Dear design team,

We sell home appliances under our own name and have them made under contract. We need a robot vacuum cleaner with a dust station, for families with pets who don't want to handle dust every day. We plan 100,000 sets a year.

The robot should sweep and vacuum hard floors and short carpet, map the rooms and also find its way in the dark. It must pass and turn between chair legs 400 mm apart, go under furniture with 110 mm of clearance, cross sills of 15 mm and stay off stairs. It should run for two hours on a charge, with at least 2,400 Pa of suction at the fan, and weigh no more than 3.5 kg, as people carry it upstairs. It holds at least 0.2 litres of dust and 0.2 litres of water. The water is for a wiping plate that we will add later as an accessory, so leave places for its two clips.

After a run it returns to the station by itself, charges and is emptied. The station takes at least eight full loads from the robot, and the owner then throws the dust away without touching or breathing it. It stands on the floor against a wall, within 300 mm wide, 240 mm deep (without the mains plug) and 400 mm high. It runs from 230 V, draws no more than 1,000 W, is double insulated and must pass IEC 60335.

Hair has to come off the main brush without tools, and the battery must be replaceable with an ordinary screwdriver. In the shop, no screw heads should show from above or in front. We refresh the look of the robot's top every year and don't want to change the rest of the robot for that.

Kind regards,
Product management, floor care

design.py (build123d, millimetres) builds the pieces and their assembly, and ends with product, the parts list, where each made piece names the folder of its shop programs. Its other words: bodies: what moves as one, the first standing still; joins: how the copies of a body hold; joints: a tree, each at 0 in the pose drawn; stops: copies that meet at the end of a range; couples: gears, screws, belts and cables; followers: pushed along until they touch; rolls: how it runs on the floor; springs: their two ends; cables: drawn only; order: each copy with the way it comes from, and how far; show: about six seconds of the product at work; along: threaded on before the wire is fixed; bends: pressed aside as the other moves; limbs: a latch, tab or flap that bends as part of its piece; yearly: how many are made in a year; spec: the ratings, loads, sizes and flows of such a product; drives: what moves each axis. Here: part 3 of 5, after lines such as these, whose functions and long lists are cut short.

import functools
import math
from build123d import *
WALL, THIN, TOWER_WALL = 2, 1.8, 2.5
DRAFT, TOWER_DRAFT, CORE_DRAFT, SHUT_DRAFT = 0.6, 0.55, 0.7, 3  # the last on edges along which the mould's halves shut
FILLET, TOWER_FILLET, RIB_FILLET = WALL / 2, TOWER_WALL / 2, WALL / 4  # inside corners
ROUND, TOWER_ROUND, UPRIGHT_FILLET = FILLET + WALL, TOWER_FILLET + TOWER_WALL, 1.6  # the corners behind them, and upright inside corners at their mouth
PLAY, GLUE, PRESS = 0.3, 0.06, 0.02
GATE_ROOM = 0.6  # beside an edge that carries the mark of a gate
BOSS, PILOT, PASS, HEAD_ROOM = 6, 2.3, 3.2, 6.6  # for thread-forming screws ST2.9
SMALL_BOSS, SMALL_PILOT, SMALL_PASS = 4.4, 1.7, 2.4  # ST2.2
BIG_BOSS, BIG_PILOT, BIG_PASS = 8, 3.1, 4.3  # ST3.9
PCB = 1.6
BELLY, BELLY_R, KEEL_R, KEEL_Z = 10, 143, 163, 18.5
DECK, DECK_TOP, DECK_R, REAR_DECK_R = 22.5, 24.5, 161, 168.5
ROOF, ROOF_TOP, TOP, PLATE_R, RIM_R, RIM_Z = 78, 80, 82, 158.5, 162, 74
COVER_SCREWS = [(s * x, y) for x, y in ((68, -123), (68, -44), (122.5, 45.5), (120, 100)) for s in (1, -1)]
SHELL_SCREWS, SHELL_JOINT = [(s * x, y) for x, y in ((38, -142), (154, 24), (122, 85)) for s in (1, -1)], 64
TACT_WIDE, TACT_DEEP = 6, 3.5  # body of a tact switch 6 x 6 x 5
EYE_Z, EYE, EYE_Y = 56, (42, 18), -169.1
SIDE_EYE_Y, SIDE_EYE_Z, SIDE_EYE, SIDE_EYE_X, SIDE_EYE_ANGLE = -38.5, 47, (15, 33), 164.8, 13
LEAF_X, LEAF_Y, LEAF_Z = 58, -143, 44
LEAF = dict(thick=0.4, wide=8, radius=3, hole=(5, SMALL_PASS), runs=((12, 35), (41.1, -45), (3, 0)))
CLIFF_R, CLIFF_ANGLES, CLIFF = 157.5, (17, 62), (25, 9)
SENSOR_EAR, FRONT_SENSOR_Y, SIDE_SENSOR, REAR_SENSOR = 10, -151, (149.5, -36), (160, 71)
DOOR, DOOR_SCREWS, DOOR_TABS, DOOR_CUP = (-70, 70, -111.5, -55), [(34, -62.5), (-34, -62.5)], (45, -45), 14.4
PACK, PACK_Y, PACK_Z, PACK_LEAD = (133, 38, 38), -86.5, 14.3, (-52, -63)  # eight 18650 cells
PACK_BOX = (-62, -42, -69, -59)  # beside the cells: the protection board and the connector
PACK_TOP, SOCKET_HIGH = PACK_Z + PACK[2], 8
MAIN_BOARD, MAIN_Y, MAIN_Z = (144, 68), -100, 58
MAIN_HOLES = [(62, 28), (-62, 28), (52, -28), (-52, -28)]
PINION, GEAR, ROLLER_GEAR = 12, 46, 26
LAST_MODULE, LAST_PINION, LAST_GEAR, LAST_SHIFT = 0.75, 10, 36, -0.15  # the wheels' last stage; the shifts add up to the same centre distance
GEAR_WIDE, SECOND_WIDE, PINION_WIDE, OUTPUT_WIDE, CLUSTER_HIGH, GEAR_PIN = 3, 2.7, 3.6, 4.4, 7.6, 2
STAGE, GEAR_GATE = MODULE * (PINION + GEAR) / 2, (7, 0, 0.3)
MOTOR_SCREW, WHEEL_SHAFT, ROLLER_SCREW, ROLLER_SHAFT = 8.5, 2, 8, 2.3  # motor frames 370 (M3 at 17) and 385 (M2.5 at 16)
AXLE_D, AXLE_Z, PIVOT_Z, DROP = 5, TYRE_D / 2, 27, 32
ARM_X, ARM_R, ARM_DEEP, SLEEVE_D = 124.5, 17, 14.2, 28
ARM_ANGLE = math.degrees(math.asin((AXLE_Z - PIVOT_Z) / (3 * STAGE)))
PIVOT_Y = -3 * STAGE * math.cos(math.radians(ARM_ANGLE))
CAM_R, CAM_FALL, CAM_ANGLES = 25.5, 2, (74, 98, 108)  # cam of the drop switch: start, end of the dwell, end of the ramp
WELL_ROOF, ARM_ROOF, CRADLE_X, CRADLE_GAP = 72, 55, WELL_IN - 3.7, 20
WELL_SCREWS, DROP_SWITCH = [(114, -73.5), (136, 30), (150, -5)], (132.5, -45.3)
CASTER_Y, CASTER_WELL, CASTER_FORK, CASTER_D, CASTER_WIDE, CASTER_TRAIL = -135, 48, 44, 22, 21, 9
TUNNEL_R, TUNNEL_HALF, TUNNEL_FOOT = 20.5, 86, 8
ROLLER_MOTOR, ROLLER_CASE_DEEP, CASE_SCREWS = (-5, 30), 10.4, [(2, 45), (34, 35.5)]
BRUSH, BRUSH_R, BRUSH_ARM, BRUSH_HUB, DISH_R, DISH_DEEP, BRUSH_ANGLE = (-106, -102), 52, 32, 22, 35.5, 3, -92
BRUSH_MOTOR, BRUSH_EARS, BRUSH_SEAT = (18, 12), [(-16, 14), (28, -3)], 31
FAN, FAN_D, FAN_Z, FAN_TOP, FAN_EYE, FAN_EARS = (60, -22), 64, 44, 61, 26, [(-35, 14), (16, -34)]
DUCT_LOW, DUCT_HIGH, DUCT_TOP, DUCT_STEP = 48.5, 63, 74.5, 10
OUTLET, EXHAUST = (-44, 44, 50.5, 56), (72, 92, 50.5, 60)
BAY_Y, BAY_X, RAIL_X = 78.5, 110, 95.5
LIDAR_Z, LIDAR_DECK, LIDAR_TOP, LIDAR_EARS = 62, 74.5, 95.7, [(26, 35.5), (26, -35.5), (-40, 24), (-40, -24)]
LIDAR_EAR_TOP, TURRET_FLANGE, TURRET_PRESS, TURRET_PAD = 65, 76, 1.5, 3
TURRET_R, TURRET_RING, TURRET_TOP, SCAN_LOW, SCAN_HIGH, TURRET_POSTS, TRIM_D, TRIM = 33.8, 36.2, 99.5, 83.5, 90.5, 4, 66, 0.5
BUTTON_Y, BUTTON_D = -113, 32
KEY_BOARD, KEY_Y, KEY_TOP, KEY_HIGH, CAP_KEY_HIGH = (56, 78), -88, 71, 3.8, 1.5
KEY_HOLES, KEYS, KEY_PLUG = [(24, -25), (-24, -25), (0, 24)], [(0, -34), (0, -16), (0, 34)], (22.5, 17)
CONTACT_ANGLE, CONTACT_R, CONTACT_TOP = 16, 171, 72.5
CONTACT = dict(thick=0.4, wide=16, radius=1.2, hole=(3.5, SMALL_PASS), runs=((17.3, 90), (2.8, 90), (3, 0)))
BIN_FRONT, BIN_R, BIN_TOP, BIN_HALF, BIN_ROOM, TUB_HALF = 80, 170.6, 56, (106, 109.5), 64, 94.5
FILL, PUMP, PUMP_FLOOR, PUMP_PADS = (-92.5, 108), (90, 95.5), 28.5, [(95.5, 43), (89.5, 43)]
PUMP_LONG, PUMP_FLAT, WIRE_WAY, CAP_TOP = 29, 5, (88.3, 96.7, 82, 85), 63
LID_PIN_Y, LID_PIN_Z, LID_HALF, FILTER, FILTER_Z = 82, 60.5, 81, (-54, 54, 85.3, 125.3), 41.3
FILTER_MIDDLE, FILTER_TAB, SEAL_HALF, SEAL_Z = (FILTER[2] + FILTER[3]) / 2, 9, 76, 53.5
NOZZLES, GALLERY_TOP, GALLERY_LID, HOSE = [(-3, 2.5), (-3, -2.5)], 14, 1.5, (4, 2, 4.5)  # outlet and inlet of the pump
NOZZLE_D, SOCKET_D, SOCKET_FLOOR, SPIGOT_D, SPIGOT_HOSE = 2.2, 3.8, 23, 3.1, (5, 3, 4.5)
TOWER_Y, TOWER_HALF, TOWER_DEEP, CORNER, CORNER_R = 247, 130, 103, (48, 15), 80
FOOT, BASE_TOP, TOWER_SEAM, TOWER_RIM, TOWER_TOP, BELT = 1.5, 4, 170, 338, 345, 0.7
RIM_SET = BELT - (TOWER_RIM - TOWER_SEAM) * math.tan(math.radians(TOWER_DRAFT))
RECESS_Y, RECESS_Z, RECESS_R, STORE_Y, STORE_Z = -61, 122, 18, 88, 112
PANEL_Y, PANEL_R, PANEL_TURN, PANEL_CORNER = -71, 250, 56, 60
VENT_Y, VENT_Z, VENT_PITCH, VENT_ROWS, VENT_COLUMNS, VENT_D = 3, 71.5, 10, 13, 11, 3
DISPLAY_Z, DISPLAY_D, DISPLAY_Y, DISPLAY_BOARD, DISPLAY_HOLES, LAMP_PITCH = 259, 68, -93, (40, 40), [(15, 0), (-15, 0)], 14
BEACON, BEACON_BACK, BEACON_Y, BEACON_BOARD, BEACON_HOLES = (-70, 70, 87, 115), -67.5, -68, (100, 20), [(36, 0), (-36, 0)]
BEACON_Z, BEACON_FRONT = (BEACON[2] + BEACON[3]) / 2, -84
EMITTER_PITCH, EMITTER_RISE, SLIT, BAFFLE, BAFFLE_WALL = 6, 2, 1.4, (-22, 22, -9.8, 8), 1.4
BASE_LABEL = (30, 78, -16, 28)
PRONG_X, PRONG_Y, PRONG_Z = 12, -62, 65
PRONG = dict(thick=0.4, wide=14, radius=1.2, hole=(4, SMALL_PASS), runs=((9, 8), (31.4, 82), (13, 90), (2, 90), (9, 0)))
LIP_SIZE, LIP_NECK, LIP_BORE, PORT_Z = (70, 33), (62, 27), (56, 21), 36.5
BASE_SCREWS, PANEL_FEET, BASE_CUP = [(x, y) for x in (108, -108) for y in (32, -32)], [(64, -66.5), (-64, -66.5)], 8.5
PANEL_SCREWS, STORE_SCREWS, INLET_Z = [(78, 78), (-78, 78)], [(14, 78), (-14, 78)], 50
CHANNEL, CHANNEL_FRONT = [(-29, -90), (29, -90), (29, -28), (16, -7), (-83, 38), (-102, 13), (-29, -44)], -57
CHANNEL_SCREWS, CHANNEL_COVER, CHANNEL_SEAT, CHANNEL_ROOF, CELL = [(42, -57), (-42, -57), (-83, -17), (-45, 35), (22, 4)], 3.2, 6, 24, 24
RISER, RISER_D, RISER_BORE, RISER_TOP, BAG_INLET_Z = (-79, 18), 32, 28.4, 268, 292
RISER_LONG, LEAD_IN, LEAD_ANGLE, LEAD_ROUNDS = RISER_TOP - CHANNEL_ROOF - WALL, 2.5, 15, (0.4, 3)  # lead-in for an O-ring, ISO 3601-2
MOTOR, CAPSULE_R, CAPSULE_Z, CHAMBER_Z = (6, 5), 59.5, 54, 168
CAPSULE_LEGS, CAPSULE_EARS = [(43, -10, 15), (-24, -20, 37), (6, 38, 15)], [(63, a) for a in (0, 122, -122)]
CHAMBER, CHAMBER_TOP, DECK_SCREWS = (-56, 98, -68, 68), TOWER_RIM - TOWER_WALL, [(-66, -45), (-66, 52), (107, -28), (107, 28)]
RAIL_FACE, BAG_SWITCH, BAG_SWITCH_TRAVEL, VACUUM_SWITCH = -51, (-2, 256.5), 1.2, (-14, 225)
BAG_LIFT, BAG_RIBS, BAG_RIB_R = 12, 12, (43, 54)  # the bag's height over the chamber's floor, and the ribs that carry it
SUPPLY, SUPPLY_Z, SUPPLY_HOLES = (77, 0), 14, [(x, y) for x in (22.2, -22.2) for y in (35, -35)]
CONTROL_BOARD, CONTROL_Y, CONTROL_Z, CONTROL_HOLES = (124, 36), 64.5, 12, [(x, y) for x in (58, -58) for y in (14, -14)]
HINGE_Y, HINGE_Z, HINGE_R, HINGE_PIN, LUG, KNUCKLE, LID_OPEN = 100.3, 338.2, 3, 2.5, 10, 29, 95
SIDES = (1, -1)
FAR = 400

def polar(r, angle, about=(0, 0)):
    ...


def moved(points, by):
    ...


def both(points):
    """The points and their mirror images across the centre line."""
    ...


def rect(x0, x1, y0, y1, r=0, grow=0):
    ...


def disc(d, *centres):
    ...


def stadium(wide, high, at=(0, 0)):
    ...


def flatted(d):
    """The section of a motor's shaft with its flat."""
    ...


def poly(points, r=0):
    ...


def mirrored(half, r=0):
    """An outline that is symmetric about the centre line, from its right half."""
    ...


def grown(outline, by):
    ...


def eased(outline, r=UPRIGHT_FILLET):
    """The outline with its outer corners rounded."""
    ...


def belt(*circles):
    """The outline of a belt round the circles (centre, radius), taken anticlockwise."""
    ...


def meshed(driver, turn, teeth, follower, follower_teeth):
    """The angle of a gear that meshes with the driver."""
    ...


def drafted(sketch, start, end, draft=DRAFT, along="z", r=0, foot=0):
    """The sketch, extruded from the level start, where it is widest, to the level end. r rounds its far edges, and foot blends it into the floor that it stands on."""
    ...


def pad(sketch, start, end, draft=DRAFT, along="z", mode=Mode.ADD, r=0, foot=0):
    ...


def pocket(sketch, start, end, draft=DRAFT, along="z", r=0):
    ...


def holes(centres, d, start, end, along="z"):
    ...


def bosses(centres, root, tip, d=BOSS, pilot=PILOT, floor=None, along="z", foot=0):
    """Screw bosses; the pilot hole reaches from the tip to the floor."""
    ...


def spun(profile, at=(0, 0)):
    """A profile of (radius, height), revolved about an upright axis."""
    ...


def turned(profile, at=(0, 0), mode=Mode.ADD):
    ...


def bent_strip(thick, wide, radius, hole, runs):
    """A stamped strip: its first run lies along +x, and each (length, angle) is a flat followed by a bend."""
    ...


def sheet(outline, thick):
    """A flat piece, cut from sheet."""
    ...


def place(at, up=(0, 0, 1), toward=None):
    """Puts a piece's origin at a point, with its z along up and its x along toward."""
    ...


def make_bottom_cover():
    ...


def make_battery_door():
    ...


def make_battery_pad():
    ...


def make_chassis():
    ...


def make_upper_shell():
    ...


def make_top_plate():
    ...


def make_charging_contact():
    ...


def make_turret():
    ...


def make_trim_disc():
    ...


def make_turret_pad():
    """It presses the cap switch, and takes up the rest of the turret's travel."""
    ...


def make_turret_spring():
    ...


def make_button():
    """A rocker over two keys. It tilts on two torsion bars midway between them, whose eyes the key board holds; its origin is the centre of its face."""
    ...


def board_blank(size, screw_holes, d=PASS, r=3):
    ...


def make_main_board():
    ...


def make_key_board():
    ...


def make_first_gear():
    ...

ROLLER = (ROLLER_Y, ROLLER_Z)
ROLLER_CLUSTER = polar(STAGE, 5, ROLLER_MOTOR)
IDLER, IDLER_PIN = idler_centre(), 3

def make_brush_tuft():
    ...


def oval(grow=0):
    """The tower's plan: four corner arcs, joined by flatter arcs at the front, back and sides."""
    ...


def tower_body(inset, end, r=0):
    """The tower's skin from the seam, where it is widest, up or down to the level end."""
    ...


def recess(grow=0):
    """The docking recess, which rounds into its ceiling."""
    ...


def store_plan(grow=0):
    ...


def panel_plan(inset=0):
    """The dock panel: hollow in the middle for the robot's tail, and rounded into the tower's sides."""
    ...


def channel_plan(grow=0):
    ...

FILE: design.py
def channel_cover_plan(grow=0):
    lobes = [belt((lobe, 5 + grow), (root, 5 + grow)) for lobe, root in zip(CHANNEL_SCREWS, ((28, -52), (-28, -52), (-74, -5), (-51, 21), (13, -8)))]
    return channel_plan(7 + grow) + lobes


def hood_port():
    return drafted(rect(-LIP_BORE[0] / 2 + 4, LIP_BORE[0] / 2 - 4, PORT_Z - LIP_BORE[1] / 2, PORT_Z + LIP_BORE[1] / 2, 7), RECESS_Y, RECESS_Y + 12, DRAFT, "y")


def make_tower_base():
    hood, seat = rect(-31, 31, RECESS_Y + 0.8, -32, 4), CHANNEL_SEAT
    cups = BASE_SCREWS + PANEL_FEET
    with BuildPart() as base:
        pad(oval(RIM_SET) & (panel_plan() + rect(-FAR, FAR, RECESS_Y + 2, FAR)) - store_plan(), FOOT, BASE_TOP, 0)
        pad(channel_cover_plan(2.3), BASE_TOP, seat + WALL)
        pad(channel_plan(2.2), seat + WALL, CHANNEL_ROOF + WALL, r=ROUND, foot=FILLET)
        pad(hood, seat + WALL, PORT_Z + 14)
        pad(disc(RISER_D + 4.4, RISER), seat + WALL, CHANNEL_ROOF + 12)
        pad(disc(HEAD_ROOM + 3.6, *cups), BASE_TOP, BASE_CUP)
        bosses(CHANNEL_SCREWS, seat + WALL, seat + 7.5, floor=seat)
        bosses(moved(SUPPLY_HOLES, SUPPLY), BASE_TOP, SUPPLY_Z)
        bosses(moved(CONTROL_HOLES, (0, CONTROL_Y)), BASE_TOP, CONTROL_Z, floor=BASE_TOP - 1)
        for x, y, z in CAPSULE_LEGS:
            bosses([(x, y)], z - 11, z)
        pocket(channel_cover_plan(PLAY), FOOT, seat)
        pocket(rect(*BASE_LABEL, 2), FOOT, FOOT + 0.3, 0)
        pocket(eased(channel_plan()), seat, CHANNEL_ROOF, r=FILLET)
        pocket(eased(grown(hood, -2.4) & channel_plan(-0.1), 2), seat, PORT_Z + 12, r=FILLET)
        add(hood_port(), mode=Mode.SUBTRACT)
        holes([RISER], RISER_BORE - 2, CHANNEL_ROOF, CHANNEL_ROOF + WALL)
        pocket(disc(RISER_D + 0.25, RISER), CHANNEL_ROOF + 12, CHANNEL_ROOF + WALL)
        pocket(disc(HEAD_ROOM, *cups), FOOT, BASE_CUP - WALL)
        holes(cups, PASS, FOOT, BASE_CUP)
    return base.part


def make_channel_cover():
    """Its origin is under the tower's axis, on the cover's lower face."""
    cells = [(col * CELL + row % 2 * CELL / 2 - 96, row * CELL * math.sin(math.radians(60)) - 58) for row in range(6) for col in range(7)]
    with BuildPart() as cover:
        pad(channel_cover_plan() & rect(-FAR, FAR, CHANNEL_FRONT - 7 - PLAY + GATE_ROOM, FAR), 0, WALL, 0)
        with BuildSketch():
            add(channel_plan(1.4))
            with Locations(*cells):
                RegularPolygon(CELL / 2 - 0.6, 6, major_radius=False, rotation=30, mode=Mode.SUBTRACT)
            add(channel_plan(1.4) - channel_plan())
        extrude(amount=-1.5)
        pad(disc(BOSS + 0.6, *CHANNEL_SCREWS), WALL, CHANNEL_SEAT - CHANNEL_COVER, 0)
        holes(CHANNEL_SCREWS, PASS, 0, CHANNEL_SEAT)
    return cover.part


def make_channel_gasket():
    return sheet(channel_plan(6.5) - channel_plan(1), 1.2)


def make_side_foot():
    with BuildPart() as foot:
        with BuildSketch():
            with BuildLine(mode=Mode.PRIVATE) as middle:
                ThreePointArc((95, -58), (113.5, 0), (95, 58))
            SlotArc(middle.wire(), 13)
        extrude(amount=FOOT, dir=(0, 0, 1))
    return foot.part


def make_rear_foot():
    return sheet(rect(-65, 65, 43, FAR, 2) & oval(-18), FOOT)


def vent_centres():
    return [(VENT_Y + (k - (count - 1) / 2) * VENT_PITCH, VENT_Z + row * VENT_PITCH / 2) for row in range(VENT_ROWS) for count in [VENT_COLUMNS - 1 + row % 2] for k in range(count)]


def bulkhead_notch():
    return drafted(mirrored([(74, BASE_TOP - 1), (68, 100)]), RECESS_Y - 3, RECESS_Y + 14, 0, "y")


def lower_room():
    with BuildPart(mode=Mode.PRIVATE) as room:
        pad(oval(BELT - TOWER_WALL + 0.03), TOWER_SEAM + 3, BASE_TOP, CORE_DRAFT)
        for hollow in (recess(TOWER_WALL), drafted(store_plan(TOWER_WALL), BASE_TOP, STORE_Z + TOWER_WALL, r=TOWER_ROUND)):
            add(hollow, mode=Mode.SUBTRACT)
            fillet(room.edges(Select.NEW).filter_by_position(Axis.Z, BASE_TOP + 1, TOWER_SEAM), TOWER_FILLET)
    return room.part


def cup_rooms():
    """The room under the shell's bosses for the base's screw cups; each boss's rib runs down round it to the base."""
    return [spun([(0, BASE_TOP), (11, BASE_TOP), (6, BASE_CUP), (0, BASE_CUP)], at) for at in BASE_SCREWS]


def make_lower_tower_shell(vent=VENT_D):
    with BuildPart() as shell:
        add(tower_body(0, BASE_TOP) - recess() - drafted(store_plan(), BASE_TOP, STORE_Z, r=TOWER_FILLET))
        pad(oval(BELT - 1.35), TOWER_SEAM, TOWER_SEAM + 2.5, 0)
        add(lower_room(), mode=Mode.SUBTRACT)
        add(bulkhead_notch(), mode=Mode.SUBTRACT)
        for x, y in BASE_SCREWS:
            pad(disc(BOSS + 0.5, (x, y)) + rect(x, math.copysign(123.5, x), y - 1, y + 1), BASE_TOP, BASE_CUP + 12)
        add(cup_rooms(), mode=Mode.SUBTRACT)
        pocket(disc(PILOT, *BASE_SCREWS), BASE_CUP, BASE_CUP + 10)
        holes(PANEL_SCREWS, PASS, RECESS_Y - 2, RECESS_Y + 5, "y")
        holes(STORE_SCREWS, PASS, STORE_Y + 3, STORE_Y - 4, "y")
        pocket(rect(-15, 15, INLET_Z - 11, INLET_Z + 11, 3), STORE_Y + 3, STORE_Y - 4, 0, "y")
        for s in SIDES:
            holes(vent_centres(), vent, s * (TOWER_HALF + 2), s * (TOWER_HALF - 24), "x")
    return shell.part


def finger_notch(grow=0):
    with BuildPart(mode=Mode.PRIVATE) as notch:
        loft([Plane.XY.offset(z) * rect(-half - grow, half + grow, -TOWER_DEEP - 9, back + grow) for z, half, back in ((TOWER_RIM - 9 - grow, 28, -TOWER_DEEP + 7), (TOWER_RIM, 36, -TOWER_DEEP + 9))], ruled=True)
    return notch.part


HINGE = (HINGE_Y, HINGE_Z)


def make_upper_tower_shell():
    wall = TOWER_WALL
    heel = polar(math.hypot(TOWER_DEEP + RIM_SET - HINGE_Y, 4.2), math.degrees(math.atan2(4.2, TOWER_DEEP + RIM_SET - HINGE_Y)) - LID_OPEN, HINGE)
    with BuildPart() as shell:
        add(tower_body(0, TOWER_RIM))
        add(tower_body(wall, CHAMBER_TOP, FILLET) - finger_notch(WALL) - drafted(rect(-44, 44, HINGE_Y - 5.2, FAR), CHAMBER_TOP, HINGE_Z - 5.3), mode=Mode.SUBTRACT)
        pocket(oval(BELT - 1.2), TOWER_SEAM, TOWER_SEAM + 2.8, 0)
        add(finger_notch(), mode=Mode.SUBTRACT)
        pocket(chamber_outline(-wall), CHAMBER_TOP, TOWER_RIM, 0)
        holes(DECK_SCREWS, PASS, CHAMBER_TOP, TOWER_RIM)
        # Seat of the display
        add(drafted(disc(DISPLAY_D + 0.3, (0, DISPLAY_Z)), -FAR, 0, 0, "y") - tower_body(1.3, TOWER_RIM), mode=Mode.SUBTRACT)
        holes([(0, DISPLAY_Z)], DISPLAY_D - 8, -FAR, 0, "y")
        # Hinge lug, with the heel that stops the open lid
        for s in SIDES:
            pocket(disc(2 * (HINGE_R + PLAY), HINGE), s * LUG, s * 60, 0, "x")
        pad(disc(2 * HINGE_R, HINGE) + poly([(HINGE_Y + 1, heel[1]), heel, (heel[0], heel[1] - 1.5), (HINGE_Y + 1, heel[1] - 4)]), -LUG, LUG, 0, "x")
        holes([HINGE], HINGE_PIN - PRESS, -LUG, LUG, "x")
    return shell.part


def make_tower_lid():
    low = TOWER_RIM + 0.2
    with BuildPart() as lid:
        pad(oval(RIM_SET), low, TOWER_TOP)
        fillet(lid.faces().sort_by(Axis.Z)[-1].edges(), 1.2)
        pocket(oval(RIM_SET - 2.2), low, TOWER_TOP - TOWER_WALL)
        pad(chamber_outline(3), TOWER_TOP - TOWER_WALL, TOWER_RIM + 1.4)
        pocket(chamber_outline(1.4), TOWER_RIM + 1.4, TOWER_TOP - TOWER_WALL)
        # Ribs against the vacuum
        for rib in [*(rect(x - 0.75, x + 0.75, -FAR, FAR) for x in (-28, 0, 28, 56)), *(rect(-FAR, FAR, y - 0.75, y + 0.75) for y in (-22, 22))]:
            pad(rib & chamber_outline(-4), TOWER_TOP - TOWER_WALL, TOWER_RIM - 5)
        for s in SIDES:
            pad(disc(2 * HINGE_R, HINGE) + poly([(HINGE_Y - HINGE_R, HINGE_Z), (HINGE_Y, HINGE_Z), (HINGE_Y, TOWER_TOP - 2), (HINGE_Y - HINGE_R - 0.1, TOWER_TOP - 2)]), s * (LUG + PLAY), s * KNUCKLE, 0, "x")
            for x in range(LUG + 2, KNUCKLE, 5):
                pad(rect(s * x - 0.8, s * x + 0.8, CHAMBER[3] + 8, HINGE_Y - HINGE_R + 0.5), TOWER_TOP - TOWER_WALL, TOWER_RIM + 0.8)
            pad(disc(4, (s * 50, -82)), TOWER_TOP - TOWER_WALL, TOWER_RIM)
        pocket(disc(2 * (HINGE_R + PLAY), HINGE), -LUG - PLAY, LUG + PLAY, 0, "x")
        holes([HINGE], HINGE_PIN + 0.2, -FAR, FAR, "x")
    return lid.part


def make_lid_gasket():
    return sheet(chamber_outline(5.5) - chamber_outline(-1), 2)


def make_display_lens():
    centre = (0, DISPLAY_Z)
    with BuildPart() as lens:
        add(drafted(disc(DISPLAY_D, centre), -FAR, -80, 0, "y") & (tower_body(0, TOWER_RIM) - tower_body(1.3, TOWER_RIM)))
        add(drafted(disc(SMALL_BOSS + 0.4, *moved(DISPLAY_HOLES, centre)), -TOWER_DEEP - 1, DISPLAY_Y, DRAFT, "y") & tower_body(0.6, TOWER_RIM))
        holes(moved(DISPLAY_HOLES, centre), SMALL_PILOT, DISPLAY_Y, DISPLAY_Y - 7, "y")
        pocket(rect((DISPLAY_D + PLAY) / 2 - GATE_ROOM, FAR, -FAR, 0), 0, FAR, 0)  # a flat on the rim for the mark of the gate
    return lens.part


def make_display_board():
    return board_blank(DISPLAY_BOARD, DISPLAY_HOLES, SMALL_PASS, 4)


def port_outline(size, r):
    return rect(-size[0] / 2, size[0] / 2, PORT_Z - size[1] / 2, PORT_Z + size[1] / 2, r)


PRONG_NOSE = round(polar(CONTACT_R, 90 - CONTACT_ANGLE)[0], 1)


def panel_body(inset=0):
    return drafted(panel_plan(inset), -10, FAR / 2, 0)


def make_dock_panel():
    slots = [rect(s * PRONG_NOSE - 3.6, s * PRONG_NOSE + 3.6, PRONG_Z - 7.6, PRONG_Z + 7.6, 1) for s in SIDES]
    with BuildPart() as panel:
        # Bosses behind the panel and collars round the contacts
        bosses(both([(PRONG_X, PRONG_Z)]), PANEL_Y - 2, PRONG_Y - PRONG["thick"], SMALL_BOSS, SMALL_PILOT, PANEL_Y + 2, "y")
        bosses(PANEL_SCREWS, PANEL_Y - 9, RECESS_Y + 0.2, floor=PANEL_Y - 5, along="y")
        for x, y in PANEL_FEET:
            pad(rect(x - 2.7, x + 2.7, BASE_CUP - 0.1, BASE_CUP + 9), PANEL_Y - 9, y + 2.8, DRAFT, "y")
        add(panel_body(1), mode=Mode.INTERSECT)
        add((panel_body() - panel_body(TOWER_WALL)) & recess(-PLAY).moved(Pos(0, 0, PLAY - GATE_ROOM)) & drafted(rect(-FAR, FAR, BASE_TOP, FAR), PANEL_Y - 8.5, 0, DRAFT, "y"))
        for slot in slots:
            add(drafted(grown(slot, 1.6), PANEL_Y, PANEL_Y - 8, DRAFT, "y") - panel_body(1))
            pocket(slot, PANEL_Y + 2, PANEL_Y - 9, DRAFT, "y")
        holes(PANEL_FEET, PILOT, BASE_CUP - 1, BASE_CUP + 10)
        pocket(port_outline(LIP_NECK, 10), PANEL_Y + 4, PANEL_Y - 9, 0, "y")
        pocket(rect(*BEACON, 2), BEACON_BACK, PANEL_Y - 21, DRAFT, "y")
    return panel.part


def beacon_front():
    return mirrored([(44, BEACON_FRONT), (74, BEACON_FRONT - 1), (74, 0)])


def make_beacon_window():
    with BuildPart() as window:
        add(drafted(rect(*BEACON, 2), BEACON_BACK, -95, DRAFT, "y") & drafted(beacon_front(), 0, FAR, 0))
        pocket(rect(*BEACON, UPRIGHT_FILLET, -WALL), BEACON_BACK, BEACON_FRONT + WALL, DRAFT, "y", FILLET)
        bosses(moved(BEACON_HOLES, (0, BEACON_Z)), BEACON_FRONT + WALL, BEACON_Y, SMALL_BOSS, SMALL_PILOT, along="y")
    return window.part


def make_beacon_baffle():
    """Three black cells, one over each emitter. The middle one lights a lane of 3 degrees to each side through a slit; the outer ones light only their own side.
    Its origin is on the board's face, and its z points to the window."""
    (x0, x1, y0, y1), front, wall = BAFFLE, BEACON_Y - BEACON_FRONT - WALL, BAFFLE_WALL
    low, high, divider = y0 + wall, y1 - wall, EMITTER_PITCH / 2
    with BuildPart() as baffle:
        pad(rect(*BAFFLE, 1) + stadium(2 * BEACON_HOLES[0][0] + 9, 9), front - wall, front, 0)
        pad(rect(*BAFFLE, 1), front - wall, 0)
        pocket(rect(-divider + wall / 2, divider - wall / 2, low, high, FILLET), 0, front - wall, r=wall / 2)
        holes(BEACON_HOLES, SMALL_BOSS + 0.6, 0, front)
        pocket(rect(-SLIT / 2, SLIT / 2, low + 1, high - 1), front - wall, front, 0)
        for s in SIDES:
            pocket(rect(s * (divider + wall / 2), s * (x1 - wall), low, high, FILLET), 0, front - wall, r=wall / 2)
            pocket(rect(s * EMITTER_PITCH, s * (x1 - wall - 1), low + 1, high - 1), front - wall, front, 0)
    return baffle.part


def make_beacon_board():
    return board_blank(BEACON_BOARD, BEACON_HOLES, SMALL_PASS, 2)


def make_dock_contact():
    return bent_strip(**PRONG)


def make_port_lip():
    with BuildPart() as lip:
        add(drafted(port_outline(LIP_SIZE, 13), PANEL_Y, PANEL_Y - 12, 2, "y") - panel_body())
        pad(port_outline(LIP_NECK, 10), PANEL_Y - 4, RECESS_Y + 1.1, 0, "y")
        pocket(port_outline(LIP_BORE, 7), PANEL_Y - 12, RECESS_Y + 2, DRAFT, "y")
        pocket(disc(2 * BIN_R - 0.8, (0, -TOWER_Y)), 0, FAR, 0)
    return lip.part


def make_cord_store():
    hub, foot = rect(-24, 24, 32, 88, 10), STORE_Y
    skin = lambda grow: drafted(oval(grow), 0, FAR, 0)
    with BuildPart() as store:
        pad(hub, TOWER_DEEP + 1, foot, DRAFT, "y")
        pocket(grown(hub, -WALL), foot, TOWER_DEEP + 1, DRAFT, "y")
        bosses(STORE_SCREWS, TOWER_DEEP + 1, foot, floor=TOWER_DEEP - 2, along="y")
        add(skin(0.5) & drafted(store_plan(), BASE_TOP, STORE_Z), mode=Mode.INTERSECT)
        add(drafted(rect(-50, 50, 14, 104, 8), STORE_Y, FAR, 0, "y") & (skin(2) - skin(-0.5)))
        fillet(store.edges(Select.NEW), FILLET)
        pocket(rect(-15.5, 15.5, INLET_Z - 11.7, INLET_Z + 11.7, 1), FAR, TOWER_DEEP + 0.8, 0, "y")
        pocket(rect(-13.75, 13.75, INLET_Z - 10, INLET_Z + 10, 1), FAR, STORE_Y, 0, "y")  # cut-out for an IEC 60320 C18 inlet
    return store.part


def make_control_board():
    return board_blank(CONTROL_BOARD, CONTROL_HOLES)


# Tower: suction, all

CAPSULE_SCREWS = [polar(r, a, MOTOR) for r, a in CAPSULE_EARS]
CAPSULE_FLOOR, CHAMBER_FLOOR, MOTOR_LEAD = CAPSULE_Z + TOWER_WALL, CHAMBER_Z + TOWER_WALL, polar(44, 58, MOTOR)


def make_motor_capsule():
    wall = TOWER_WALL
    with BuildPart() as capsule:
        pad(disc(2 * CAPSULE_R, MOTOR), CHAMBER_Z, CAPSULE_Z, r=TOWER_ROUND)
        pad(disc(2 * CAPSULE_R, MOTOR) + disc(BIG_BOSS + 3, *CAPSULE_SCREWS), CHAMBER_Z, CHAMBER_Z - wall, 0)
        pad(disc(BIG_BOSS + 0.4, *CAPSULE_SCREWS), CHAMBER_Z - wall, CHAMBER_Z - 14)
        pocket(disc(2 * (CAPSULE_R - wall), MOTOR), CHAMBER_Z, CAPSULE_FLOOR, r=TOWER_FILLET)
        pocket(disc(BIG_PILOT + 0.1, *CAPSULE_SCREWS), CHAMBER_Z, CHAMBER_Z - 14)
        pad(disc(46, MOTOR), CAPSULE_FLOOR, CAPSULE_FLOOR + 10, foot=FILLET)
        pocket(disc(42.1, MOTOR), CAPSULE_FLOOR + 10, CAPSULE_FLOOR, r=FILLET)
        for x, y, z in CAPSULE_LEGS:
            pad(disc(HEAD_ROOM + 4.6, (x, y)), CAPSULE_Z, z, foot=TOWER_FILLET)
            pocket(disc(HEAD_ROOM + 0.8, (x, y)), CAPSULE_FLOOR, z + WALL)
            holes([(x, y)], PASS, z, z + WALL)
        slots = [Pos(*MOTOR) * Rot(0, 0, a) * stadium(22, 5, (41, 0)) for a in (5, 20, 35, 115, 130, 145, 160, 175, 190, 250, 265, 280, 295, 310)]
        pocket(Sketch([s.face() for s in slots]), CAPSULE_Z, CAPSULE_FLOOR, 0)
        holes([MOTOR_LEAD], 12, CAPSULE_Z, CAPSULE_FLOOR)  # the lead's two receptacles pass here, and the foam closes round it
    return capsule.part


def make_lower_motor_ring():
    with BuildPart() as ring:
        turned([(8, 0), (21 - FILLET, 0), (21, FILLET), (21, 10), (14.6, 10), (14.6, 3.5), (8, 3.5)])
    return ring.part


def make_upper_motor_ring():
    """Its origin is on the motor's face."""
    with BuildPart() as ring:
        turned([(40, 0), (53.5, 0), (53.5, -8), (56.8, -8), (56.8, 3), (50, 3), (48, 9), (44, 9), (42, 3), (40, 3)])
    return ring.part


def make_exhaust_foam():
    return sheet(disc(114) - disc(48) - disc(8, (MOTOR_LEAD[0] - MOTOR[0], MOTOR_LEAD[1] - MOTOR[1])), 8)


def chamber_outline(grow=0):
    x0, x1, y0, y1 = CHAMBER
    return belt(((x0 + 16, y1 - 16), 16 + grow), ((x0 + 16, y0 + 16), 16 + grow), ((x1 - 35, y0 + 35), 35 + grow), ((x1 - 35, y1 - 35), 35 + grow))


def chamber_room():
    return drafted(chamber_outline(-TOWER_WALL), CHAMBER_TOP, CHAMBER_FLOOR, TOWER_DRAFT, r=TOWER_FILLET)


def make_bag_chamber():
    wall = TOWER_WALL
    with BuildPart() as chamber:
        pad(chamber_outline(), CHAMBER_TOP, CHAMBER_Z, TOWER_DRAFT, r=TOWER_ROUND)
        pad(chamber_outline(8) + disc(11, *DECK_SCREWS), CHAMBER_TOP, CHAMBER_TOP - wall, 0)
        fillet(chamber.edges(Select.NEW), TOWER_FILLET)
        bosses(DECK_SCREWS, CHAMBER_TOP - wall, CHAMBER_TOP - 9, floor=CHAMBER_TOP)
        add(chamber_room(), mode=Mode.SUBTRACT)
        pocket(chamber_outline(5.3) - chamber_outline(0.7), CHAMBER_TOP, CHAMBER_TOP - 1, 0)
        # Grille over the motor, with the rim that takes the filter
        pad(disc(88, MOTOR), CHAMBER_FLOOR, CHAMBER_FLOOR + 6, foot=FILLET)
        pocket(disc(84.1, MOTOR), CHAMBER_FLOOR + 6, CHAMBER_FLOOR, r=FILLET)
        pocket(disc(72, MOTOR) - [rect(MOTOR[0] + x - 1.2, MOTOR[0] + x + 1.2, -FAR, FAR) for x in range(-27, 28, 9)], CHAMBER_Z, CHAMBER_FLOOR, 0)
        # Ribs hold the loaded bag off the rim, so that the air from all its sides reaches the filter
        ribs = [Pos(*MOTOR) * Rot(0, 0, (k + 0.5) * 360 / BAG_RIBS) * rect(*BAG_RIB_R, -THIN / 2, THIN / 2) for k in range(BAG_RIBS)]
        pad(Sketch() + ribs, CHAMBER_FLOOR, CHAMBER_FLOOR + BAG_LIFT - PLAY, foot=RIB_FILLET)
        holes(CAPSULE_SCREWS, BIG_PASS, CHAMBER_Z, CHAMBER_FLOOR)
        holes([(RISER[1], BAG_INLET_Z)], 30.2, CHAMBER[0] - 1, CHAMBER[0] + 5, "x")
        holes([BAG_SWITCH], 8.15, CHAMBER[0] - 1, CHAMBER[0] + 5, "x")
        holes([VACUUM_SWITCH], 5.1, CHAMBER[0] - 1, CHAMBER[0] + 5, "x")
    return chamber.part


def make_chamber_gasket():
    return sheet(chamber_outline(5) - chamber_outline(1), 1.5)


def make_bag_seal():
    return sheet(disc(40) - disc(30.2), 3.4)


def make_motor_filter():
    return sheet(disc(85.5), 5)


def make_riser():
    """Both ends have the lead-in for the O-ring, so that it goes in either way up."""
    r, bore_r, nose = RISER_D / 2, RISER_BORE / 2, RISER_D / 2 - LEAD_IN * math.tan(math.radians(LEAD_ANGLE))
    with BuildPart() as riser:
        with BuildSketch(Plane.XZ) as wall:
            Polygon((bore_r, 0), (nose, 0), (r, LEAD_IN), (r, RISER_LONG - LEAD_IN), (nose, RISER_LONG), (bore_r, RISER_LONG), align=None)
            for corners, radius in zip(wall.vertices().group_by(Axis.X)[1:], LEAD_ROUNDS):
                fillet(corners, radius)
        revolve(axis=Axis.Z)
    return riser.part


def elbow_bore():
    socket = RISER_TOP - BAG_INLET_Z
    seat = drafted(disc(RISER_D + 2.4), socket - 10, socket - 7.8, 0, "y")  # for the O-ring 32 x 1.5
    return seat + drafted(disc(RISER_D + 0.5), socket - 10, socket, DRAFT, "y") + drafted(disc(RISER_D - 1.5), socket, 15.5, DRAFT, "y", TOWER_FILLET)


def make_elbow():
    """Its origin is where its axes meet; the socket points to -y and the spigot to +x."""
    socket, spigot, outer = RISER_TOP - BAG_INLET_Z, RAIL_FACE - RISER[0] - 0.2, RISER_D / 2 + 2.2
    with BuildPart() as elbow:
        add(spun([(0, socket - 10), (outer + 1, socket - 10), (outer + 1, socket - 6), (outer, socket - 5), (outer, 16.5), (outer - 1.5, 18), (4, 18.8), (0, 18.8)]).rotate(Axis.X, -90))
        pad(disc(30.1), 0, spigot, 0, "x")
        fillet(elbow.edges(Select.NEW), FILLET)
        add(elbow_bore(), mode=Mode.SUBTRACT)
        pocket(disc(26), spigot, 0, DRAFT, "x")
    return elbow.part


def lip_window(s):
    """The window behind a lip of the rail; its outer side lies in the rail's wall."""
    y, z, low, high = RISER[1], BAG_INLET_Z, RAIL_FACE - 4, RAIL_FACE + 3.2
    return drafted(rect(y + s * 26.4, s * FAR, z - 30.6, z + 22.6), low, high, SHUT_DRAFT, "x") & drafted(rect(y, y + s * 30.45, 0, 2 * z), low, high, DRAFT, "x")


def make_bag_rail():
    y, z, face = RISER[1], BAG_INLET_Z, RAIL_FACE
    with BuildPart() as rail:
        add(drafted(rect(y - 33, y + 33, z - 44, z + 30, 3), face, face - 4, 0, "x") & chamber_room())
        pad(rect(y - 31, y + 31, z - 43, z - 41), face, face + 5, DRAFT, "x")
        for s in SIDES:
            pad(rect(y + s * 30.2, y + s * 32.4, z - 42, z + 26), face, face + 5, DRAFT, "x")
            pad(rect(y + s * 27, y + s * 31, z - 30, z + 22), face + 3.2, face + 5, 0, "x")
            add(lip_window(s), mode=Mode.SUBTRACT)
        holes([(y, z)], 40.4, face - 4, face, "x")
        holes([BAG_SWITCH], 5, face - 4, face, "x")
        holes([BAG_SWITCH], 11.6, face - 4, face - 0.9, "x")
    return rail.part


# Bought parts

def tapping_screw(d, long):
    head, high = {2.2: (4.2, 1.83), 2.9: (5.5, 2.41), 3.9: (7.4, 3.24)}[d]
    with BuildPart() as screw:
        turned([(0, -long), (d / 10, -long), (d / 2, -long + 0.8 * d), (d / 2, 0), (head / 2, 0), (head / 2, 0.58 * high), (head / 3, high), (0, high)])
        pocket(rect(-0.45 * d, 0.45 * d, -0.1 * d, 0.1 * d) + rect(-0.1 * d, 0.1 * d, -0.45 * d, 0.45 * d), high, high / 2, 0)
    return screw.part


def machine_screw(d, long):  # ISO 7045
    head, high = {2.5: (5, 2.1), 3: (5.6, 2.4)}[d]
    with BuildPart() as screw:
        turned([(0, -long), (0.38 * d, -long), (d / 2, -long + 0.12 * d), (d / 2, 0), (head / 2, 0), (head / 2, 0.45 * high), (0.29 * head, high), (0, high)])
        pocket(rect(-0.45 * d, 0.45 * d, -0.1 * d, 0.1 * d) + rect(-0.1 * d, 0.1 * d, -0.45 * d, 0.45 * d), high, high / 2, 0)
    return screw.part


def dowel(d, long):  # ISO 2338
    with BuildPart() as pin:
        turned([(0, 0), (0.4 * d, 0), (d / 2, d / 10), (d / 2, long - d / 10), (0.4 * d, long), (0, long)])
    return pin.part


def knurl(d, start, end):  # its crests stand 0.1 proud and bite into the plastic; only the grooves are drawn
    pocket(Sketch([(Rot(0, 0, a) * poly([(d / 2 - 0.12, 0), (d / 2 + 0.1, -0.15), (d / 2 + 0.1, 0.15)])).face() for a in range(0, 360, 30)]), start, end, 0)


def knurled_pin(d, long, start, end):
    with BuildPart() as pin:
        add(dowel(d, long))
        knurl(d, start, end)
    return pin.part


def can_motor(d, long, shaft, boss, thread, screw, tail):
    """The fixed part of a can motor; its face is at z = 0."""
    r = shaft / 2 + 0.05
    with BuildPart() as can:
        turned([(r, 1.7), (boss / 2, 1.7), (boss / 2, 0), (d / 2, 0), (d / 2, -long), (r, -long), (r, -long + 5), (0.35 * d + 0.3, -long + 5), (0.35 * d + 0.3, -5), (r, -5)])
        holes([(0, screw), (0, -screw)], thread, 0, -4)
        if tail:
            pad(disc(d - 1) - disc(4), -long, -long - PCB, 0)
            pad(rect(7.5, 11, -3, 3), -long - PCB, -long - 6, 0)
        else:
            pad(rect(7, 10, -0.3, 0.3) + rect(-10, -7, -0.3, 0.3), -long, -long - 4, 0)
    return can.part


def can_rotor(d, long, shaft, reach, tail):
    with BuildPart() as rotor:
        pad(disc(shaft), -long - (5 if tail else 0), 2, 0)
        pad(flatted(shaft), 2, reach, 0)
        pad(disc(0.7 * d), -long + 5.1, -5.1, 0)
        if tail:
            pad(disc(13), -long - 2.4, -long - 5, 0)
    return rotor.part


WHEEL_MOTOR_SIZE, ROLLER_MOTOR_SIZE = (24.4, 30.8), (27.7, 38)  # frames 370 and 385


def make_wheel_motor():
    return can_motor(*WHEEL_MOTOR_SIZE, WHEEL_SHAFT, 6.4, 3, MOTOR_SCREW, True)


def make_wheel_motor_rotor():
    return can_rotor(*WHEEL_MOTOR_SIZE, WHEEL_SHAFT, 7, True)


def make_roller_motor():
    return can_motor(*ROLLER_MOTOR_SIZE, ROLLER_SHAFT, 10, 2.5, ROLLER_SCREW, False)


def make_roller_motor_rotor():
    return can_rotor(*ROLLER_MOTOR_SIZE, ROLLER_SHAFT, 10.1, False)


def make_brush_gearmotor():
    """Its origin is on the floor, under its output."""
    with BuildPart() as motor:
        pad(belt(((0, 0), 9.5), (BRUSH_MOTOR, 12.5)) - disc(BOSS + 1.5, *BRUSH_EARS), DECK_TOP + 0.5, BRUSH_SEAT + 8, 0)
        pad(Sketch() + [belt((ear, 3.4), ((9, 6), 5)) for ear in BRUSH_EARS], BRUSH_SEAT, BRUSH_SEAT + WALL, 0)
        pad(disc(24.4, BRUSH_MOTOR), BRUSH_SEAT + 8, BRUSH_SEAT + 21, 0)
        pad(disc(16.6), DECK_TOP + 0.5, 17, 0)
        holes(BRUSH_EARS, PASS, BRUSH_SEAT, BRUSH_SEAT + WALL)
        holes([(0, 0)], 7.1, 17, 36)
        holes([(0, 0)], 14, 27, 31)
    return motor.part


def make_brush_shaft():
    with BuildPart() as shaft:
        pad(disc(7), 16.5, 35.9, 0)
        pad(disc(13), 27.1, 30.9, 0)
        pad(rect(-2.5, 2.5, -2.5, 2.5, 0.6), 16.5, 12.8, 0)
        holes([(0, 0)], 3, 12.8, 20)
    return shaft.part


def make_fan():
    """The blower's housing and motor, with its origin on the floor."""
    spout = rect(EXHAUST[0] - FAN[0] - 1.5, EXHAUST[1] - FAN[0] + 1.5, 0, DUCT_STEP - FAN[1] - 0.1)
    with BuildPart() as fan:
        pad(disc(FAN_D - 0.4) + spout, FAN_Z + 4, FAN_TOP, 0)
        pad(disc(FAN_D - 0.4), FAN_Z, FAN_Z + 4, 0)
        pad(Sketch() + [belt((ear, 3.4), ((0.7 * ear[0], 0.7 * ear[1]), 5)) for ear in FAN_EARS], FAN_Z, FAN_Z + WALL, 0)
        pad(disc(34), FAN_Z, FAN_Z - 16, 0)
        pocket(disc(FAN_D - 4), FAN_Z + WALL, FAN_TOP - 1.2, 0)
        pocket(rect(EXHAUST[0] - FAN[0], EXHAUST[1] - FAN[0], 0, FAR), EXHAUST[2], FAN_TOP - 1.2, 0)
        holes([(0, 0)], FAN_EYE - 2, FAN_TOP - 2, FAN_TOP)
        holes(FAN_EARS, PASS, FAN_Z, FAN_Z + WALL)
        holes([(0, 0)], 3.1, FAN_Z - 15, FAN_Z + WALL)
        holes([(0, 0)], 24.6, FAN_Z - 13, FAN_Z - 3)
    return fan.part


def impeller(d, low, high, blades):
    pad(disc(d), low, low + 1.2, 0)
    pad(Sketch([(Rot(0, 0, k * 360 / blades) * poly([(0.2 * d, 0), (0.4 * d, -0.27 * d), (0.41 * d, -0.255 * d), (0.22 * d, 0.005 * d)])).face() for k in range(blades)]), low + 1.2, high, 0)


def make_fan_impeller():
    with BuildPart() as wheel:
        impeller(50, FAN_Z + 3, FAN_TOP - 2.2, 9)
        pad(disc(3), FAN_Z - 14.9, FAN_Z + 3, 0)
        pad(disc(24), FAN_Z - 12.9, FAN_Z - 3.1, 0)
    return wheel.part


def make_lidar_base():
    with BuildPart() as base:
        pad(belt(((0, 0), 29.9), ((-52.4, 0), 14)), LIDAR_Z, LIDAR_DECK, 0)
        pad(Sketch() + [belt((ear, 4.4), ((0.7 * ear[0], 0.5 * ear[1]), 6)) for ear in LIDAR_EARS], LIDAR_Z, LIDAR_EAR_TOP, 0)
        pad(disc(24, (-52.4, 0)), LIDAR_Z, LIDAR_Z - 4.5, 0)
        holes(LIDAR_EARS, PASS, LIDAR_Z, LIDAR_EAR_TOP)
        holes([(0, 0)], 25.1, LIDAR_Z + 3, LIDAR_DECK)
        holes([(0, 0)], 46, LIDAR_Z + 5, LIDAR_DECK - 2)
    return base.part


def make_lidar_head():
    with BuildPart() as head:
        turned([(0, LIDAR_Z + 3.1), (12.5, LIDAR_Z + 3.1), (12.5, LIDAR_Z + 5.1), (22, LIDAR_Z + 5.1), (22, LIDAR_DECK - 2.1), (12.5, LIDAR_DECK - 2.1), (12.5, LIDAR_DECK + 1), (28.5, LIDAR_DECK + 1), (28.5, LIDAR_TOP - 1), (27.5, LIDAR_TOP), (0, LIDAR_TOP)])
        holes([(11, (SCAN_LOW + SCAN_HIGH) / 2), (-11, (SCAN_LOW + SCAN_HIGH) / 2)], 6.5, -30, -20, "y")
    return head.part


def blades():
    return Sketch() + [rect(x - 0.3, x + 0.3, -2, 2) for x in (-2.5, 0, 2.5)]

def make_battery():
    middle = Pos(0, -PACK_Y)
    plug = middle * Pos(*PACK_LEAD)
    with BuildPart() as pack:
        pad(rect(-PACK[1] / 2, PACK[1] / 2, 0, PACK[2], 9), -PACK[0] / 2, PACK[0] / 2, 0, "x")
        fillet(pack.faces().filter_by(Axis.X).edges(), 1.5)
        pad(middle * rect(*PACK_BOX, 1), 6, PACK[2] - 1, 0)
        pocket(plug * blades(), PACK[2], PACK[2] - 7, 0)
    return pack.part


def make_battery_socket():
    """Its origin is under the roof of the battery's bay."""
    with BuildPart() as socket:
        pad(rect(-6, 6, -3.2, 3.2), -0.8, 0, 0)
        pad(rect(-4.5, 4.5, -2.5, 2.5), 0, SOCKET_HIGH, 0)
        pad(blades(), -0.8, -6, 0)
        for s in SIDES:
            pad(poly([(s * 4.4, WALL + 0.05), (s * 5.05, WALL + 0.05), (s * 4.5, 6), (s * 4.4, 6)]), -2.5, 2.5, 0, "y")
            pocket(poly([(s * 3.2, WALL - 0.5), (s * 5, WALL - 0.5), (s * 5, WALL + 0.05), (s * 3.8, WALL + 0.05), (s * 3.8, SOCKET_HIGH - 1), (s * 3.2, SOCKET_HIGH - 1)]), -3, 3, 0, "y")
    return socket.part


def make_cliff_sensor():
    with BuildPart() as sensor:
        pad(rect(-CLIFF[0] / 2, CLIFF[0] / 2, -CLIFF[1] / 2, CLIFF[1] / 2, 1.5), DECK, 16, 0)
        pad(rect(-4.3, 4.3, 0.8, 4.1), DECK, DECK_TOP + 2, 0)
        for s in SIDES:
            pocket(rect(s * 4.3, s * 6.4, 0.4, 4.2), DECK, 17.5, 0)
            pad(poly([(s * x, z) for x, z in ((5.1, 17.5), (5.9, 17.5), (5.9, DECK_TOP + 0.05), (6.45, DECK_TOP + 0.05), (5.7, DECK_TOP + 2), (5.1, DECK_TOP + 2))]), 0.8, 3.9, 0, "y")
        pocket(rect(-0.4, 0.4, -CLIFF[1], CLIFF[1]), 16, 16.4, 0)
    return sensor.part


def make_infrared_sensor():
    """It looks along -y."""
    with BuildPart() as sensor:
        pad(rect(-6, 6, -4, 3.5, 1), -5, 5, 0)
        pad(belt(((SENSOR_EAR, 0), 3.2), ((4, 0), 3.2)), -1, 1, 0)
        pad(disc(4, (-2.6, 0), (2.6, 0)), -4, -5.5, 0, "y")
        holes([(SENSOR_EAR, 0)], PASS, -1, 1)
    return sensor.part


def make_bumper_switch():
    with BuildPart() as switch:
        pad(rect(-5.5, 5.5, 3.5, 10), 0, 10, 0)
        pocket(rect(-1.8, 1.8, 0, 7.5), 0, 10, 0)
        pad(belt(((0, 15), 3), ((0, 10.6), 3)), 0, WALL, 0)
        holes([(0, 15)], SMALL_PASS, 0, WALL)
    return switch.part


def make_drop_switch():
    with BuildPart() as switch:
        pad(rect(-2.9, 2.9, -3.5, 3.5), 0, 5.5, 0)
        pad(rect(-2.4, 2.4, -3.5, 3.5), 0, -WALL, 0)
        for s in SIDES:
            pad(poly([(s * y, z) for y, z in ((3, 5.5), (4.9, 5.5), (4.9, -WALL - 0.05), (5.45, -WALL - 0.05), (4.7, -3.6), (4.1, -3.6), (4.1, 4.5), (3, 4.5))]), -1.5, 1.5, 0, "x")
        holes([(0, 0)], 2.1, -WALL, 1)
        holes([(0, 0)], 3.6, 0, 3)
    return switch.part


def make_drop_plunger():
    cam = PIVOT_Z + math.sqrt((CAM_R - 0.05) ** 2 - (DROP_SWITCH[1] - PIVOT_Y - 1) ** 2)
    with BuildPart() as plunger:
        pad(disc(2), cam - ARM_ROOF - WALL, 1, 0)
        pad(disc(3.4), 1, 2, 0)
    return plunger.part


def make_loudspeaker():
    with BuildPart() as speaker:
        turned([(0, 0), (8, 0), (8, 2.5), (14, 4), (14, 5.5), (12.5, 5.5), (4, 4), (0, 4.6)])
    return speaker.part


def make_reset_switch():
    with BuildPart() as switch:
        pad(rect(-TACT_WIDE / 2, TACT_WIDE / 2, -TACT_WIDE / 2, TACT_WIDE / 2), 0, TACT_DEEP, 0)
        pad(disc(3.5), TACT_DEEP, 5, 0)
    return switch.part


def make_pump():
    with BuildPart() as pump:
        pad(disc(12.1) & rect(-FAR, PUMP_FLAT, -FAR, FAR), 0, PUMP_LONG, 0)
        for nozzle in NOZZLES:
            turned([(0.6, 0), (NOZZLE_D / 2, 0), (NOZZLE_D / 2, -4.5), (0.9, -5), (0.6, -5)], nozzle)
    return pump.part


def make_pump_pin():
    with BuildPart() as pin:
        turned([(0, -4), (1.5, -4), (1.5, 0), (2, 0), (2, 0.3), (0.6, 0.3), (0.6, 0.85), (0, 0.85)])
        knurl(3, -3, -0.3)
    return pin.part


def make_pump_pad():
    return sheet(rect(-2, 2, -2.5, 2.5), 0.8)


def make_filter():
    with BuildPart() as pleats:
        pad(rect(*FILTER, 2, -0.02), 0, 8)
        pad(rect(FILTER[0] - FILTER_TAB, FILTER[0] + 1, FILTER_MIDDLE - 6, FILTER_MIDDLE + 6, 1), 0, 0.5, 0)  # pull tab
        for z0, z1, first in ((0, 6.5, 0), (8, 1.5, 2)):
            pocket(Sketch([rect(x + first, x + first + 1.4, FILTER[2] + 2, FILTER[3] - 2).face() for x in range(FILTER[0] + 2, FILTER[1] - 3, 4)]), z0, z1, 0)
    return pleats.part


def make_mesh():
    return sheet(rect(*FILTER, 2, -1), 0.2)


MOTOR_TABS, MOTOR_TAB_R, MOTOR_TAB_Z = (262, 246), 44, -42


def make_suction_motor():
    """Its origin is on its inlet face."""
    with BuildPart() as motor:
        turned([(19, 0), (51, 0), (53.5, -2.5), (53.5, -32), (39, -32), (39, -84), (15, -90), (15, -100), (0, -100), (0, -97), (4.05, -97), (4.05, -80), (19.5, -80), (19.5, -38), (4.05, -38), (4.05, -22), (51.5, -22), (51.5, -3), (19, -1.5)])
        holes([polar(45.5, a) for a in range(0, 360, 45)], 9, -32, -22)
        pad(Sketch() + [Rot(0, 0, a) * rect(38, MOTOR_TAB_R, -2.4, 2.4) for a in MOTOR_TABS], MOTOR_TAB_Z - 0.25, MOTOR_TAB_Z + 0.25, 0)  # tabs 4.8 x 0.5
    return motor.part


def make_suction_rotor():
    with BuildPart() as rotor:
        impeller(92, -17, -5, 9)
        pad(disc(8), -96.9, -17, 0)
        pad(disc(38), -79.9, -38.1, 0)
    return rotor.part


def make_power_supply():
    with BuildPart() as supply:
        pad(rect(-25.4, 25.4, -38.1, 38.1) - disc(PASS, *SUPPLY_HOLES), 0, PCB, 0)
        pad(rect(-14, 14, -10, 14) + rect(-22, -17, -28, 26) + disc(16, (6, 25)) + disc(10, (0, -22), (12, -22)), PCB, 22, 0)
        pad(rect(-12, 0, 33, 37) + rect(-8, 8, -37, -32), PCB, 11, 0)
    return supply.part


def make_mains_inlet():  # IEC 60320 C18
    with BuildPart() as inlet:
        pad(rect(-15.25, 15.25, -11.5, 11.5, 1), 0, 1.5, 0)
        pad(rect(-13.65, 13.65, -9.9, 9.9, 1), 0, -17, 0)
        pocket(mirrored([(12.2, -8.2), (12.2, 3.5), (7.5, 8.2)]), 1.5, -15, 0)
        for s in SIDES:
            pad(rect(s * 6, s * 8, -4, 0), -24, -2, 0)
            pocket(rect(s * 12.6, s * 14, -3.5, 3.5), -1.2, -11, 0)
            pad(poly([(s * 13, -11), (s * 13.65, -11), (s * 14.35, -1.85), (s * 13.5, -1.85)]), -3, 3, 0, "y")
    return inlet.part


def make_bag_switch():
    with BuildPart() as switch:
        turned([(0, -9), (4, -9), (4, 2.56), (5.5, 2.56), (5.5, 3.3), (1.55, 3.3), (1.55, BAG_SWITCH_TRAVEL - 1.7), (2.5, BAG_SWITCH_TRAVEL - 1.7), (2.5, -3), (0, -3)])
    return switch.part


def make_bag_plunger():
    with BuildPart() as plunger:
        turned([(0, -2.7), (2.3, -2.7), (2.3, -1.7), (1.5, -1.7), (1.5, 3.2), (0.4, 4.45), (0, 4.45)])
    return plunger.part


def make_vacuum_switch():
    with BuildPart() as switch:
        turned([(0, -11), (8, -11), (8, 0), (2.5, 0), (2.5, 5), (1, 5), (1, 0), (0, 0)])
    return switch.part


def make_dust_bag():
    y, z, face = RISER[1], BAG_INLET_Z, RAIL_FACE
    with BuildPart() as bag:
        pad(rect(face + 7, 88, -58, 58, 28), CHAMBER_FLOOR + BAG_LIFT, CHAMBER_TOP - 8, 0)
        pad(disc(36, (y, z)), face + 2, face + 14, 0, "x")
        pocket(rect(face + 7, 88, -58, 58, 27.2, -0.8), CHAMBER_FLOOR + BAG_LIFT + 0.8, CHAMBER_TOP - 8.8, 0)
        pad(rect(y - 30, y + 30, z - 41, z + 40, 4) - stadium(36, 10, (y, z + 31)), face + 0.2, face + 3, 0, "x")
        pad(disc(35, (y, z)), face + 5, face + 9, 0, "x")  # seat of the flap
        holes([(y, z)], 30, face, face + 15, "x")
        # The flap hangs from its seat by its top edge; the air pushes it open into the bag
        pad(rect(y - 4, y + 4, z + 15.5, z + 16.8), face + 8.5, face + 9.7, 0, "x")
        pad(disc(33, (y, z)), face + 9.2, face + 9.7, 0, "x")
        pocket(poly([(face + 0.2, z - 41), (face + 1.8, z - 41), (face + 0.2, z - 37.5)]), y - 31, y + 31, 0, "y")  # ramp that rides over the seal and the switch
    return bag.part


# Places

UP, DOWN, LEFT, RIGHT, AHEAD, BACK = (0, 0, 1), (0, 0, -1), (1, 0, 0), (-1, 0, 0), (0, -1, 0), (0, 1, 0)
HERE, TOWER = Pos(), Pos(0, TOWER_Y)
ARMS = [place((s * ARM_X, PIVOT_Y, PIVOT_Z), (s, 0, 0), (0, *polar(1, ARM_ANGLE))) for s in SIDES]
WHEEL_TURNS = [0]
for driver, follower in ((PINION, GEAR), (PINION, GEAR), (LAST_PINION, LAST_GEAR)):
    WHEEL_TURNS.append(meshed((0, 0), WHEEL_TURNS[-1], driver, (STAGE, 0), follower))
CLUSTER_TURN = meshed(ROLLER_MOTOR, 0, PINION, ROLLER_CLUSTER, GEAR)
IDLER_TURN = meshed(ROLLER_CLUSTER, CLUSTER_TURN, PINION, IDLER, ROLLER_GEAR)
ROLLER_TURN = meshed(IDLER, IDLER_TURN, ROLLER_GEAR, ROLLER, ROLLER_GEAR)
CONTACTS = [place((*polar(CONTACT_R - 18.9, 90 - s * CONTACT_ANGLE), CONTACT_TOP), DOWN, (*polar(1, 90 - s * CONTACT_ANGLE), 0)) for s in SIDES]
LEAVES = [place((s * (LEAF_X + LEAF["hole"][0]), LEAF_Y, LEAF_Z), AHEAD, (-s, 0, 0)) for s in SIDES]
PRONGS = [TOWER * place((s * (PRONG_X - PRONG["hole"][0]), PRONG_Y, PRONG_Z), AHEAD, (s, 0, 0)) for s in SIDES]
SENSORS = [Pos(0, FRONT_SENSOR_Y, EYE_Z), place((*SIDE_SENSOR, SIDE_EYE_Z), UP, BACK), place((-SIDE_SENSOR[0], SIDE_SENSOR[1], SIDE_EYE_Z), DOWN, BACK), place((0, *REAR_SENSOR), UP, RIGHT)]
BEACON_AT = TOWER * place((0, BEACON_Y + PCB, BEACON_Z), AHEAD, LEFT)
DISPLAY_AT = TOWER * place((0, DISPLAY_Y + PCB, DISPLAY_Z), AHEAD, LEFT)
MOTOR_AT = TOWER * Pos(*MOTOR, CHAMBER_Z - 8)
BRUSH_AT = Pos(*BRUSH) * Rot(0, 0, BRUSH_ANGLE)
CLIFFS = [Rot(0, 0, s * a) * Pos(0, -CLIFF_R) for a in CLIFF_ANGLES for s in SIDES]
ROLLER_MOTOR_AT = place((-TUNNEL_HALF, *ROLLER_MOTOR), RIGHT, (0, *polar(1, 5)))
SUPPLY_AT, INLET_AT = TOWER * Pos(*SUPPLY, SUPPLY_Z), TOWER * place((0, TOWER_DEEP + 0.8, INLET_Z), BACK, RIGHT)
PUMP_PINS, PUMP_PLATES = ([place((x, y, z), way, LEFT) for x, z in PUMP_PADS] for y, way in ((BAY_Y, BACK), (BIN_FRONT + 0.13, AHEAD)))
SOCKET_AT = Pos(*PACK_LEAD, PACK_TOP)
BAG_SWITCH_AT, VACUUM_SWITCH_AT = (TOWER * place((CHAMBER[0] + x, *at), LEFT, BACK) for x, at in ((0.75, BAG_SWITCH), (0.95, VACUUM_SWITCH)))
CASTER_AT = (0, CASTER_Y + CASTER_TRAIL, CASTER_D / 2)


def in_arms(u, w, turn=0, v=0):
    return [arm * Pos(u, v, w) * Rot(0, 0, turn) for arm in ARMS]


def across(x, at, turn=0, up=RIGHT):
    """On an axis along x through the point (y, z)."""
    return place((x, *at), up, (0, *polar(1, turn)))


def flat_on(points, z, up=UP, on=HERE):
    return [on * place((x, y, z), up) for x, y in points]


def facing(points, y, up):
    return [TOWER * place((x, y, z), up) for x, z in points]


def underside(board, points):
    return [board * place((x, y, 0), DOWN) for x, y in points]


if __name__ == "__main__":
    screw, small_screw, long_small_screw, big_screw = (tapping_screw(*size) for size in ((2.9, 9.5), (2.2, 6.5), (2.2, 9.5), (3.9, 13)))
    cluster, tuft, stage_pin = make_first_gear(), make_brush_tuft(), dowel(GEAR_PIN, 14)
    case_x, rim_x = -TUNNEL_HALF, -TUNNEL_HALF - ROLLER_CASE_DEEP - THIN

    def at_each(places, piece):
        return [spot * piece for spot in places]

    assembly = Compound(children=[
        HERE * make_chassis(),  # Chassis-1
        HERE * make_bottom_cover(),  # Bottom cover-1
        HERE * make_upper_shell(),  # Upper shell-1
        Pos(0, 0, ROOF_TOP) * make_top_plate(),  # Top plate-1
        *at_each(flat_on(COVER_SCREWS, DECK - WALL, DOWN), screw),  # Cover screw
        *at_each(flat_on(SHELL_SCREWS, SHELL_JOINT - WALL, DOWN), screw),  # Shell screw
        HERE * make_battery_door(),  # Battery door-1
        *at_each(flat_on(DOOR_SCREWS, DOOR_CUP - THIN, DOWN), screw),  # Door screw
        Pos(0, PACK_Y, BELLY + THIN) * make_battery_pad(),  # Battery pad-1
        Pos(0, PACK_Y, PACK_Z) * make_battery(),  # Battery-1
        SOCKET_AT * make_battery_socket(),  # Battery socket-1
        Pos(0, MAIN_Y, MAIN_Z) * make_main_board(),  # Main board-1
        *at_each(flat_on(moved(MAIN_HOLES, (0, MAIN_Y)), MAIN_Z + PCB), small_screw),  # Main board screw
        Pos(0, KEY_Y, KEY_TOP - PCB) * make_key_board(),  # Key board-1
        *at_each(flat_on(moved(KEY_HOLES, (0, KEY_Y)), KEY_TOP - PCB, DOWN), screw),  # Key board screw
        Pos(0, BUTTON_Y, TOP) * make_button(),  # Button-1
        HERE * make_turret(),  # Turret-1
        Pos(0, 0, TURRET_TOP) * make_trim_disc(),  # Trim disc-1
        Pos(0, KEY_Y + KEYS[2][1], TURRET_FLANGE - TURRET_PAD) * make_turret_pad(),  # Turret pad-1
        *at_each(flat_on(LIDAR_EARS, LIDAR_EAR_TOP), make_turret_spring()),  # Turret spring
        HERE * make_lidar_base(),  # Lidar base-1
        HERE * make_lidar_head(),  # Lidar head-1
        *at_each(flat_on(LIDAR_EARS, LIDAR_Z, DOWN), screw),  # Lidar screw
        *at_each(CONTACTS, make_charging_contact()),  # Charging contact
        *at_each([spot * Pos(CONTACT["hole"][0], 0, CONTACT["thick"]) for spot in CONTACTS], small_screw),  # Contact screw
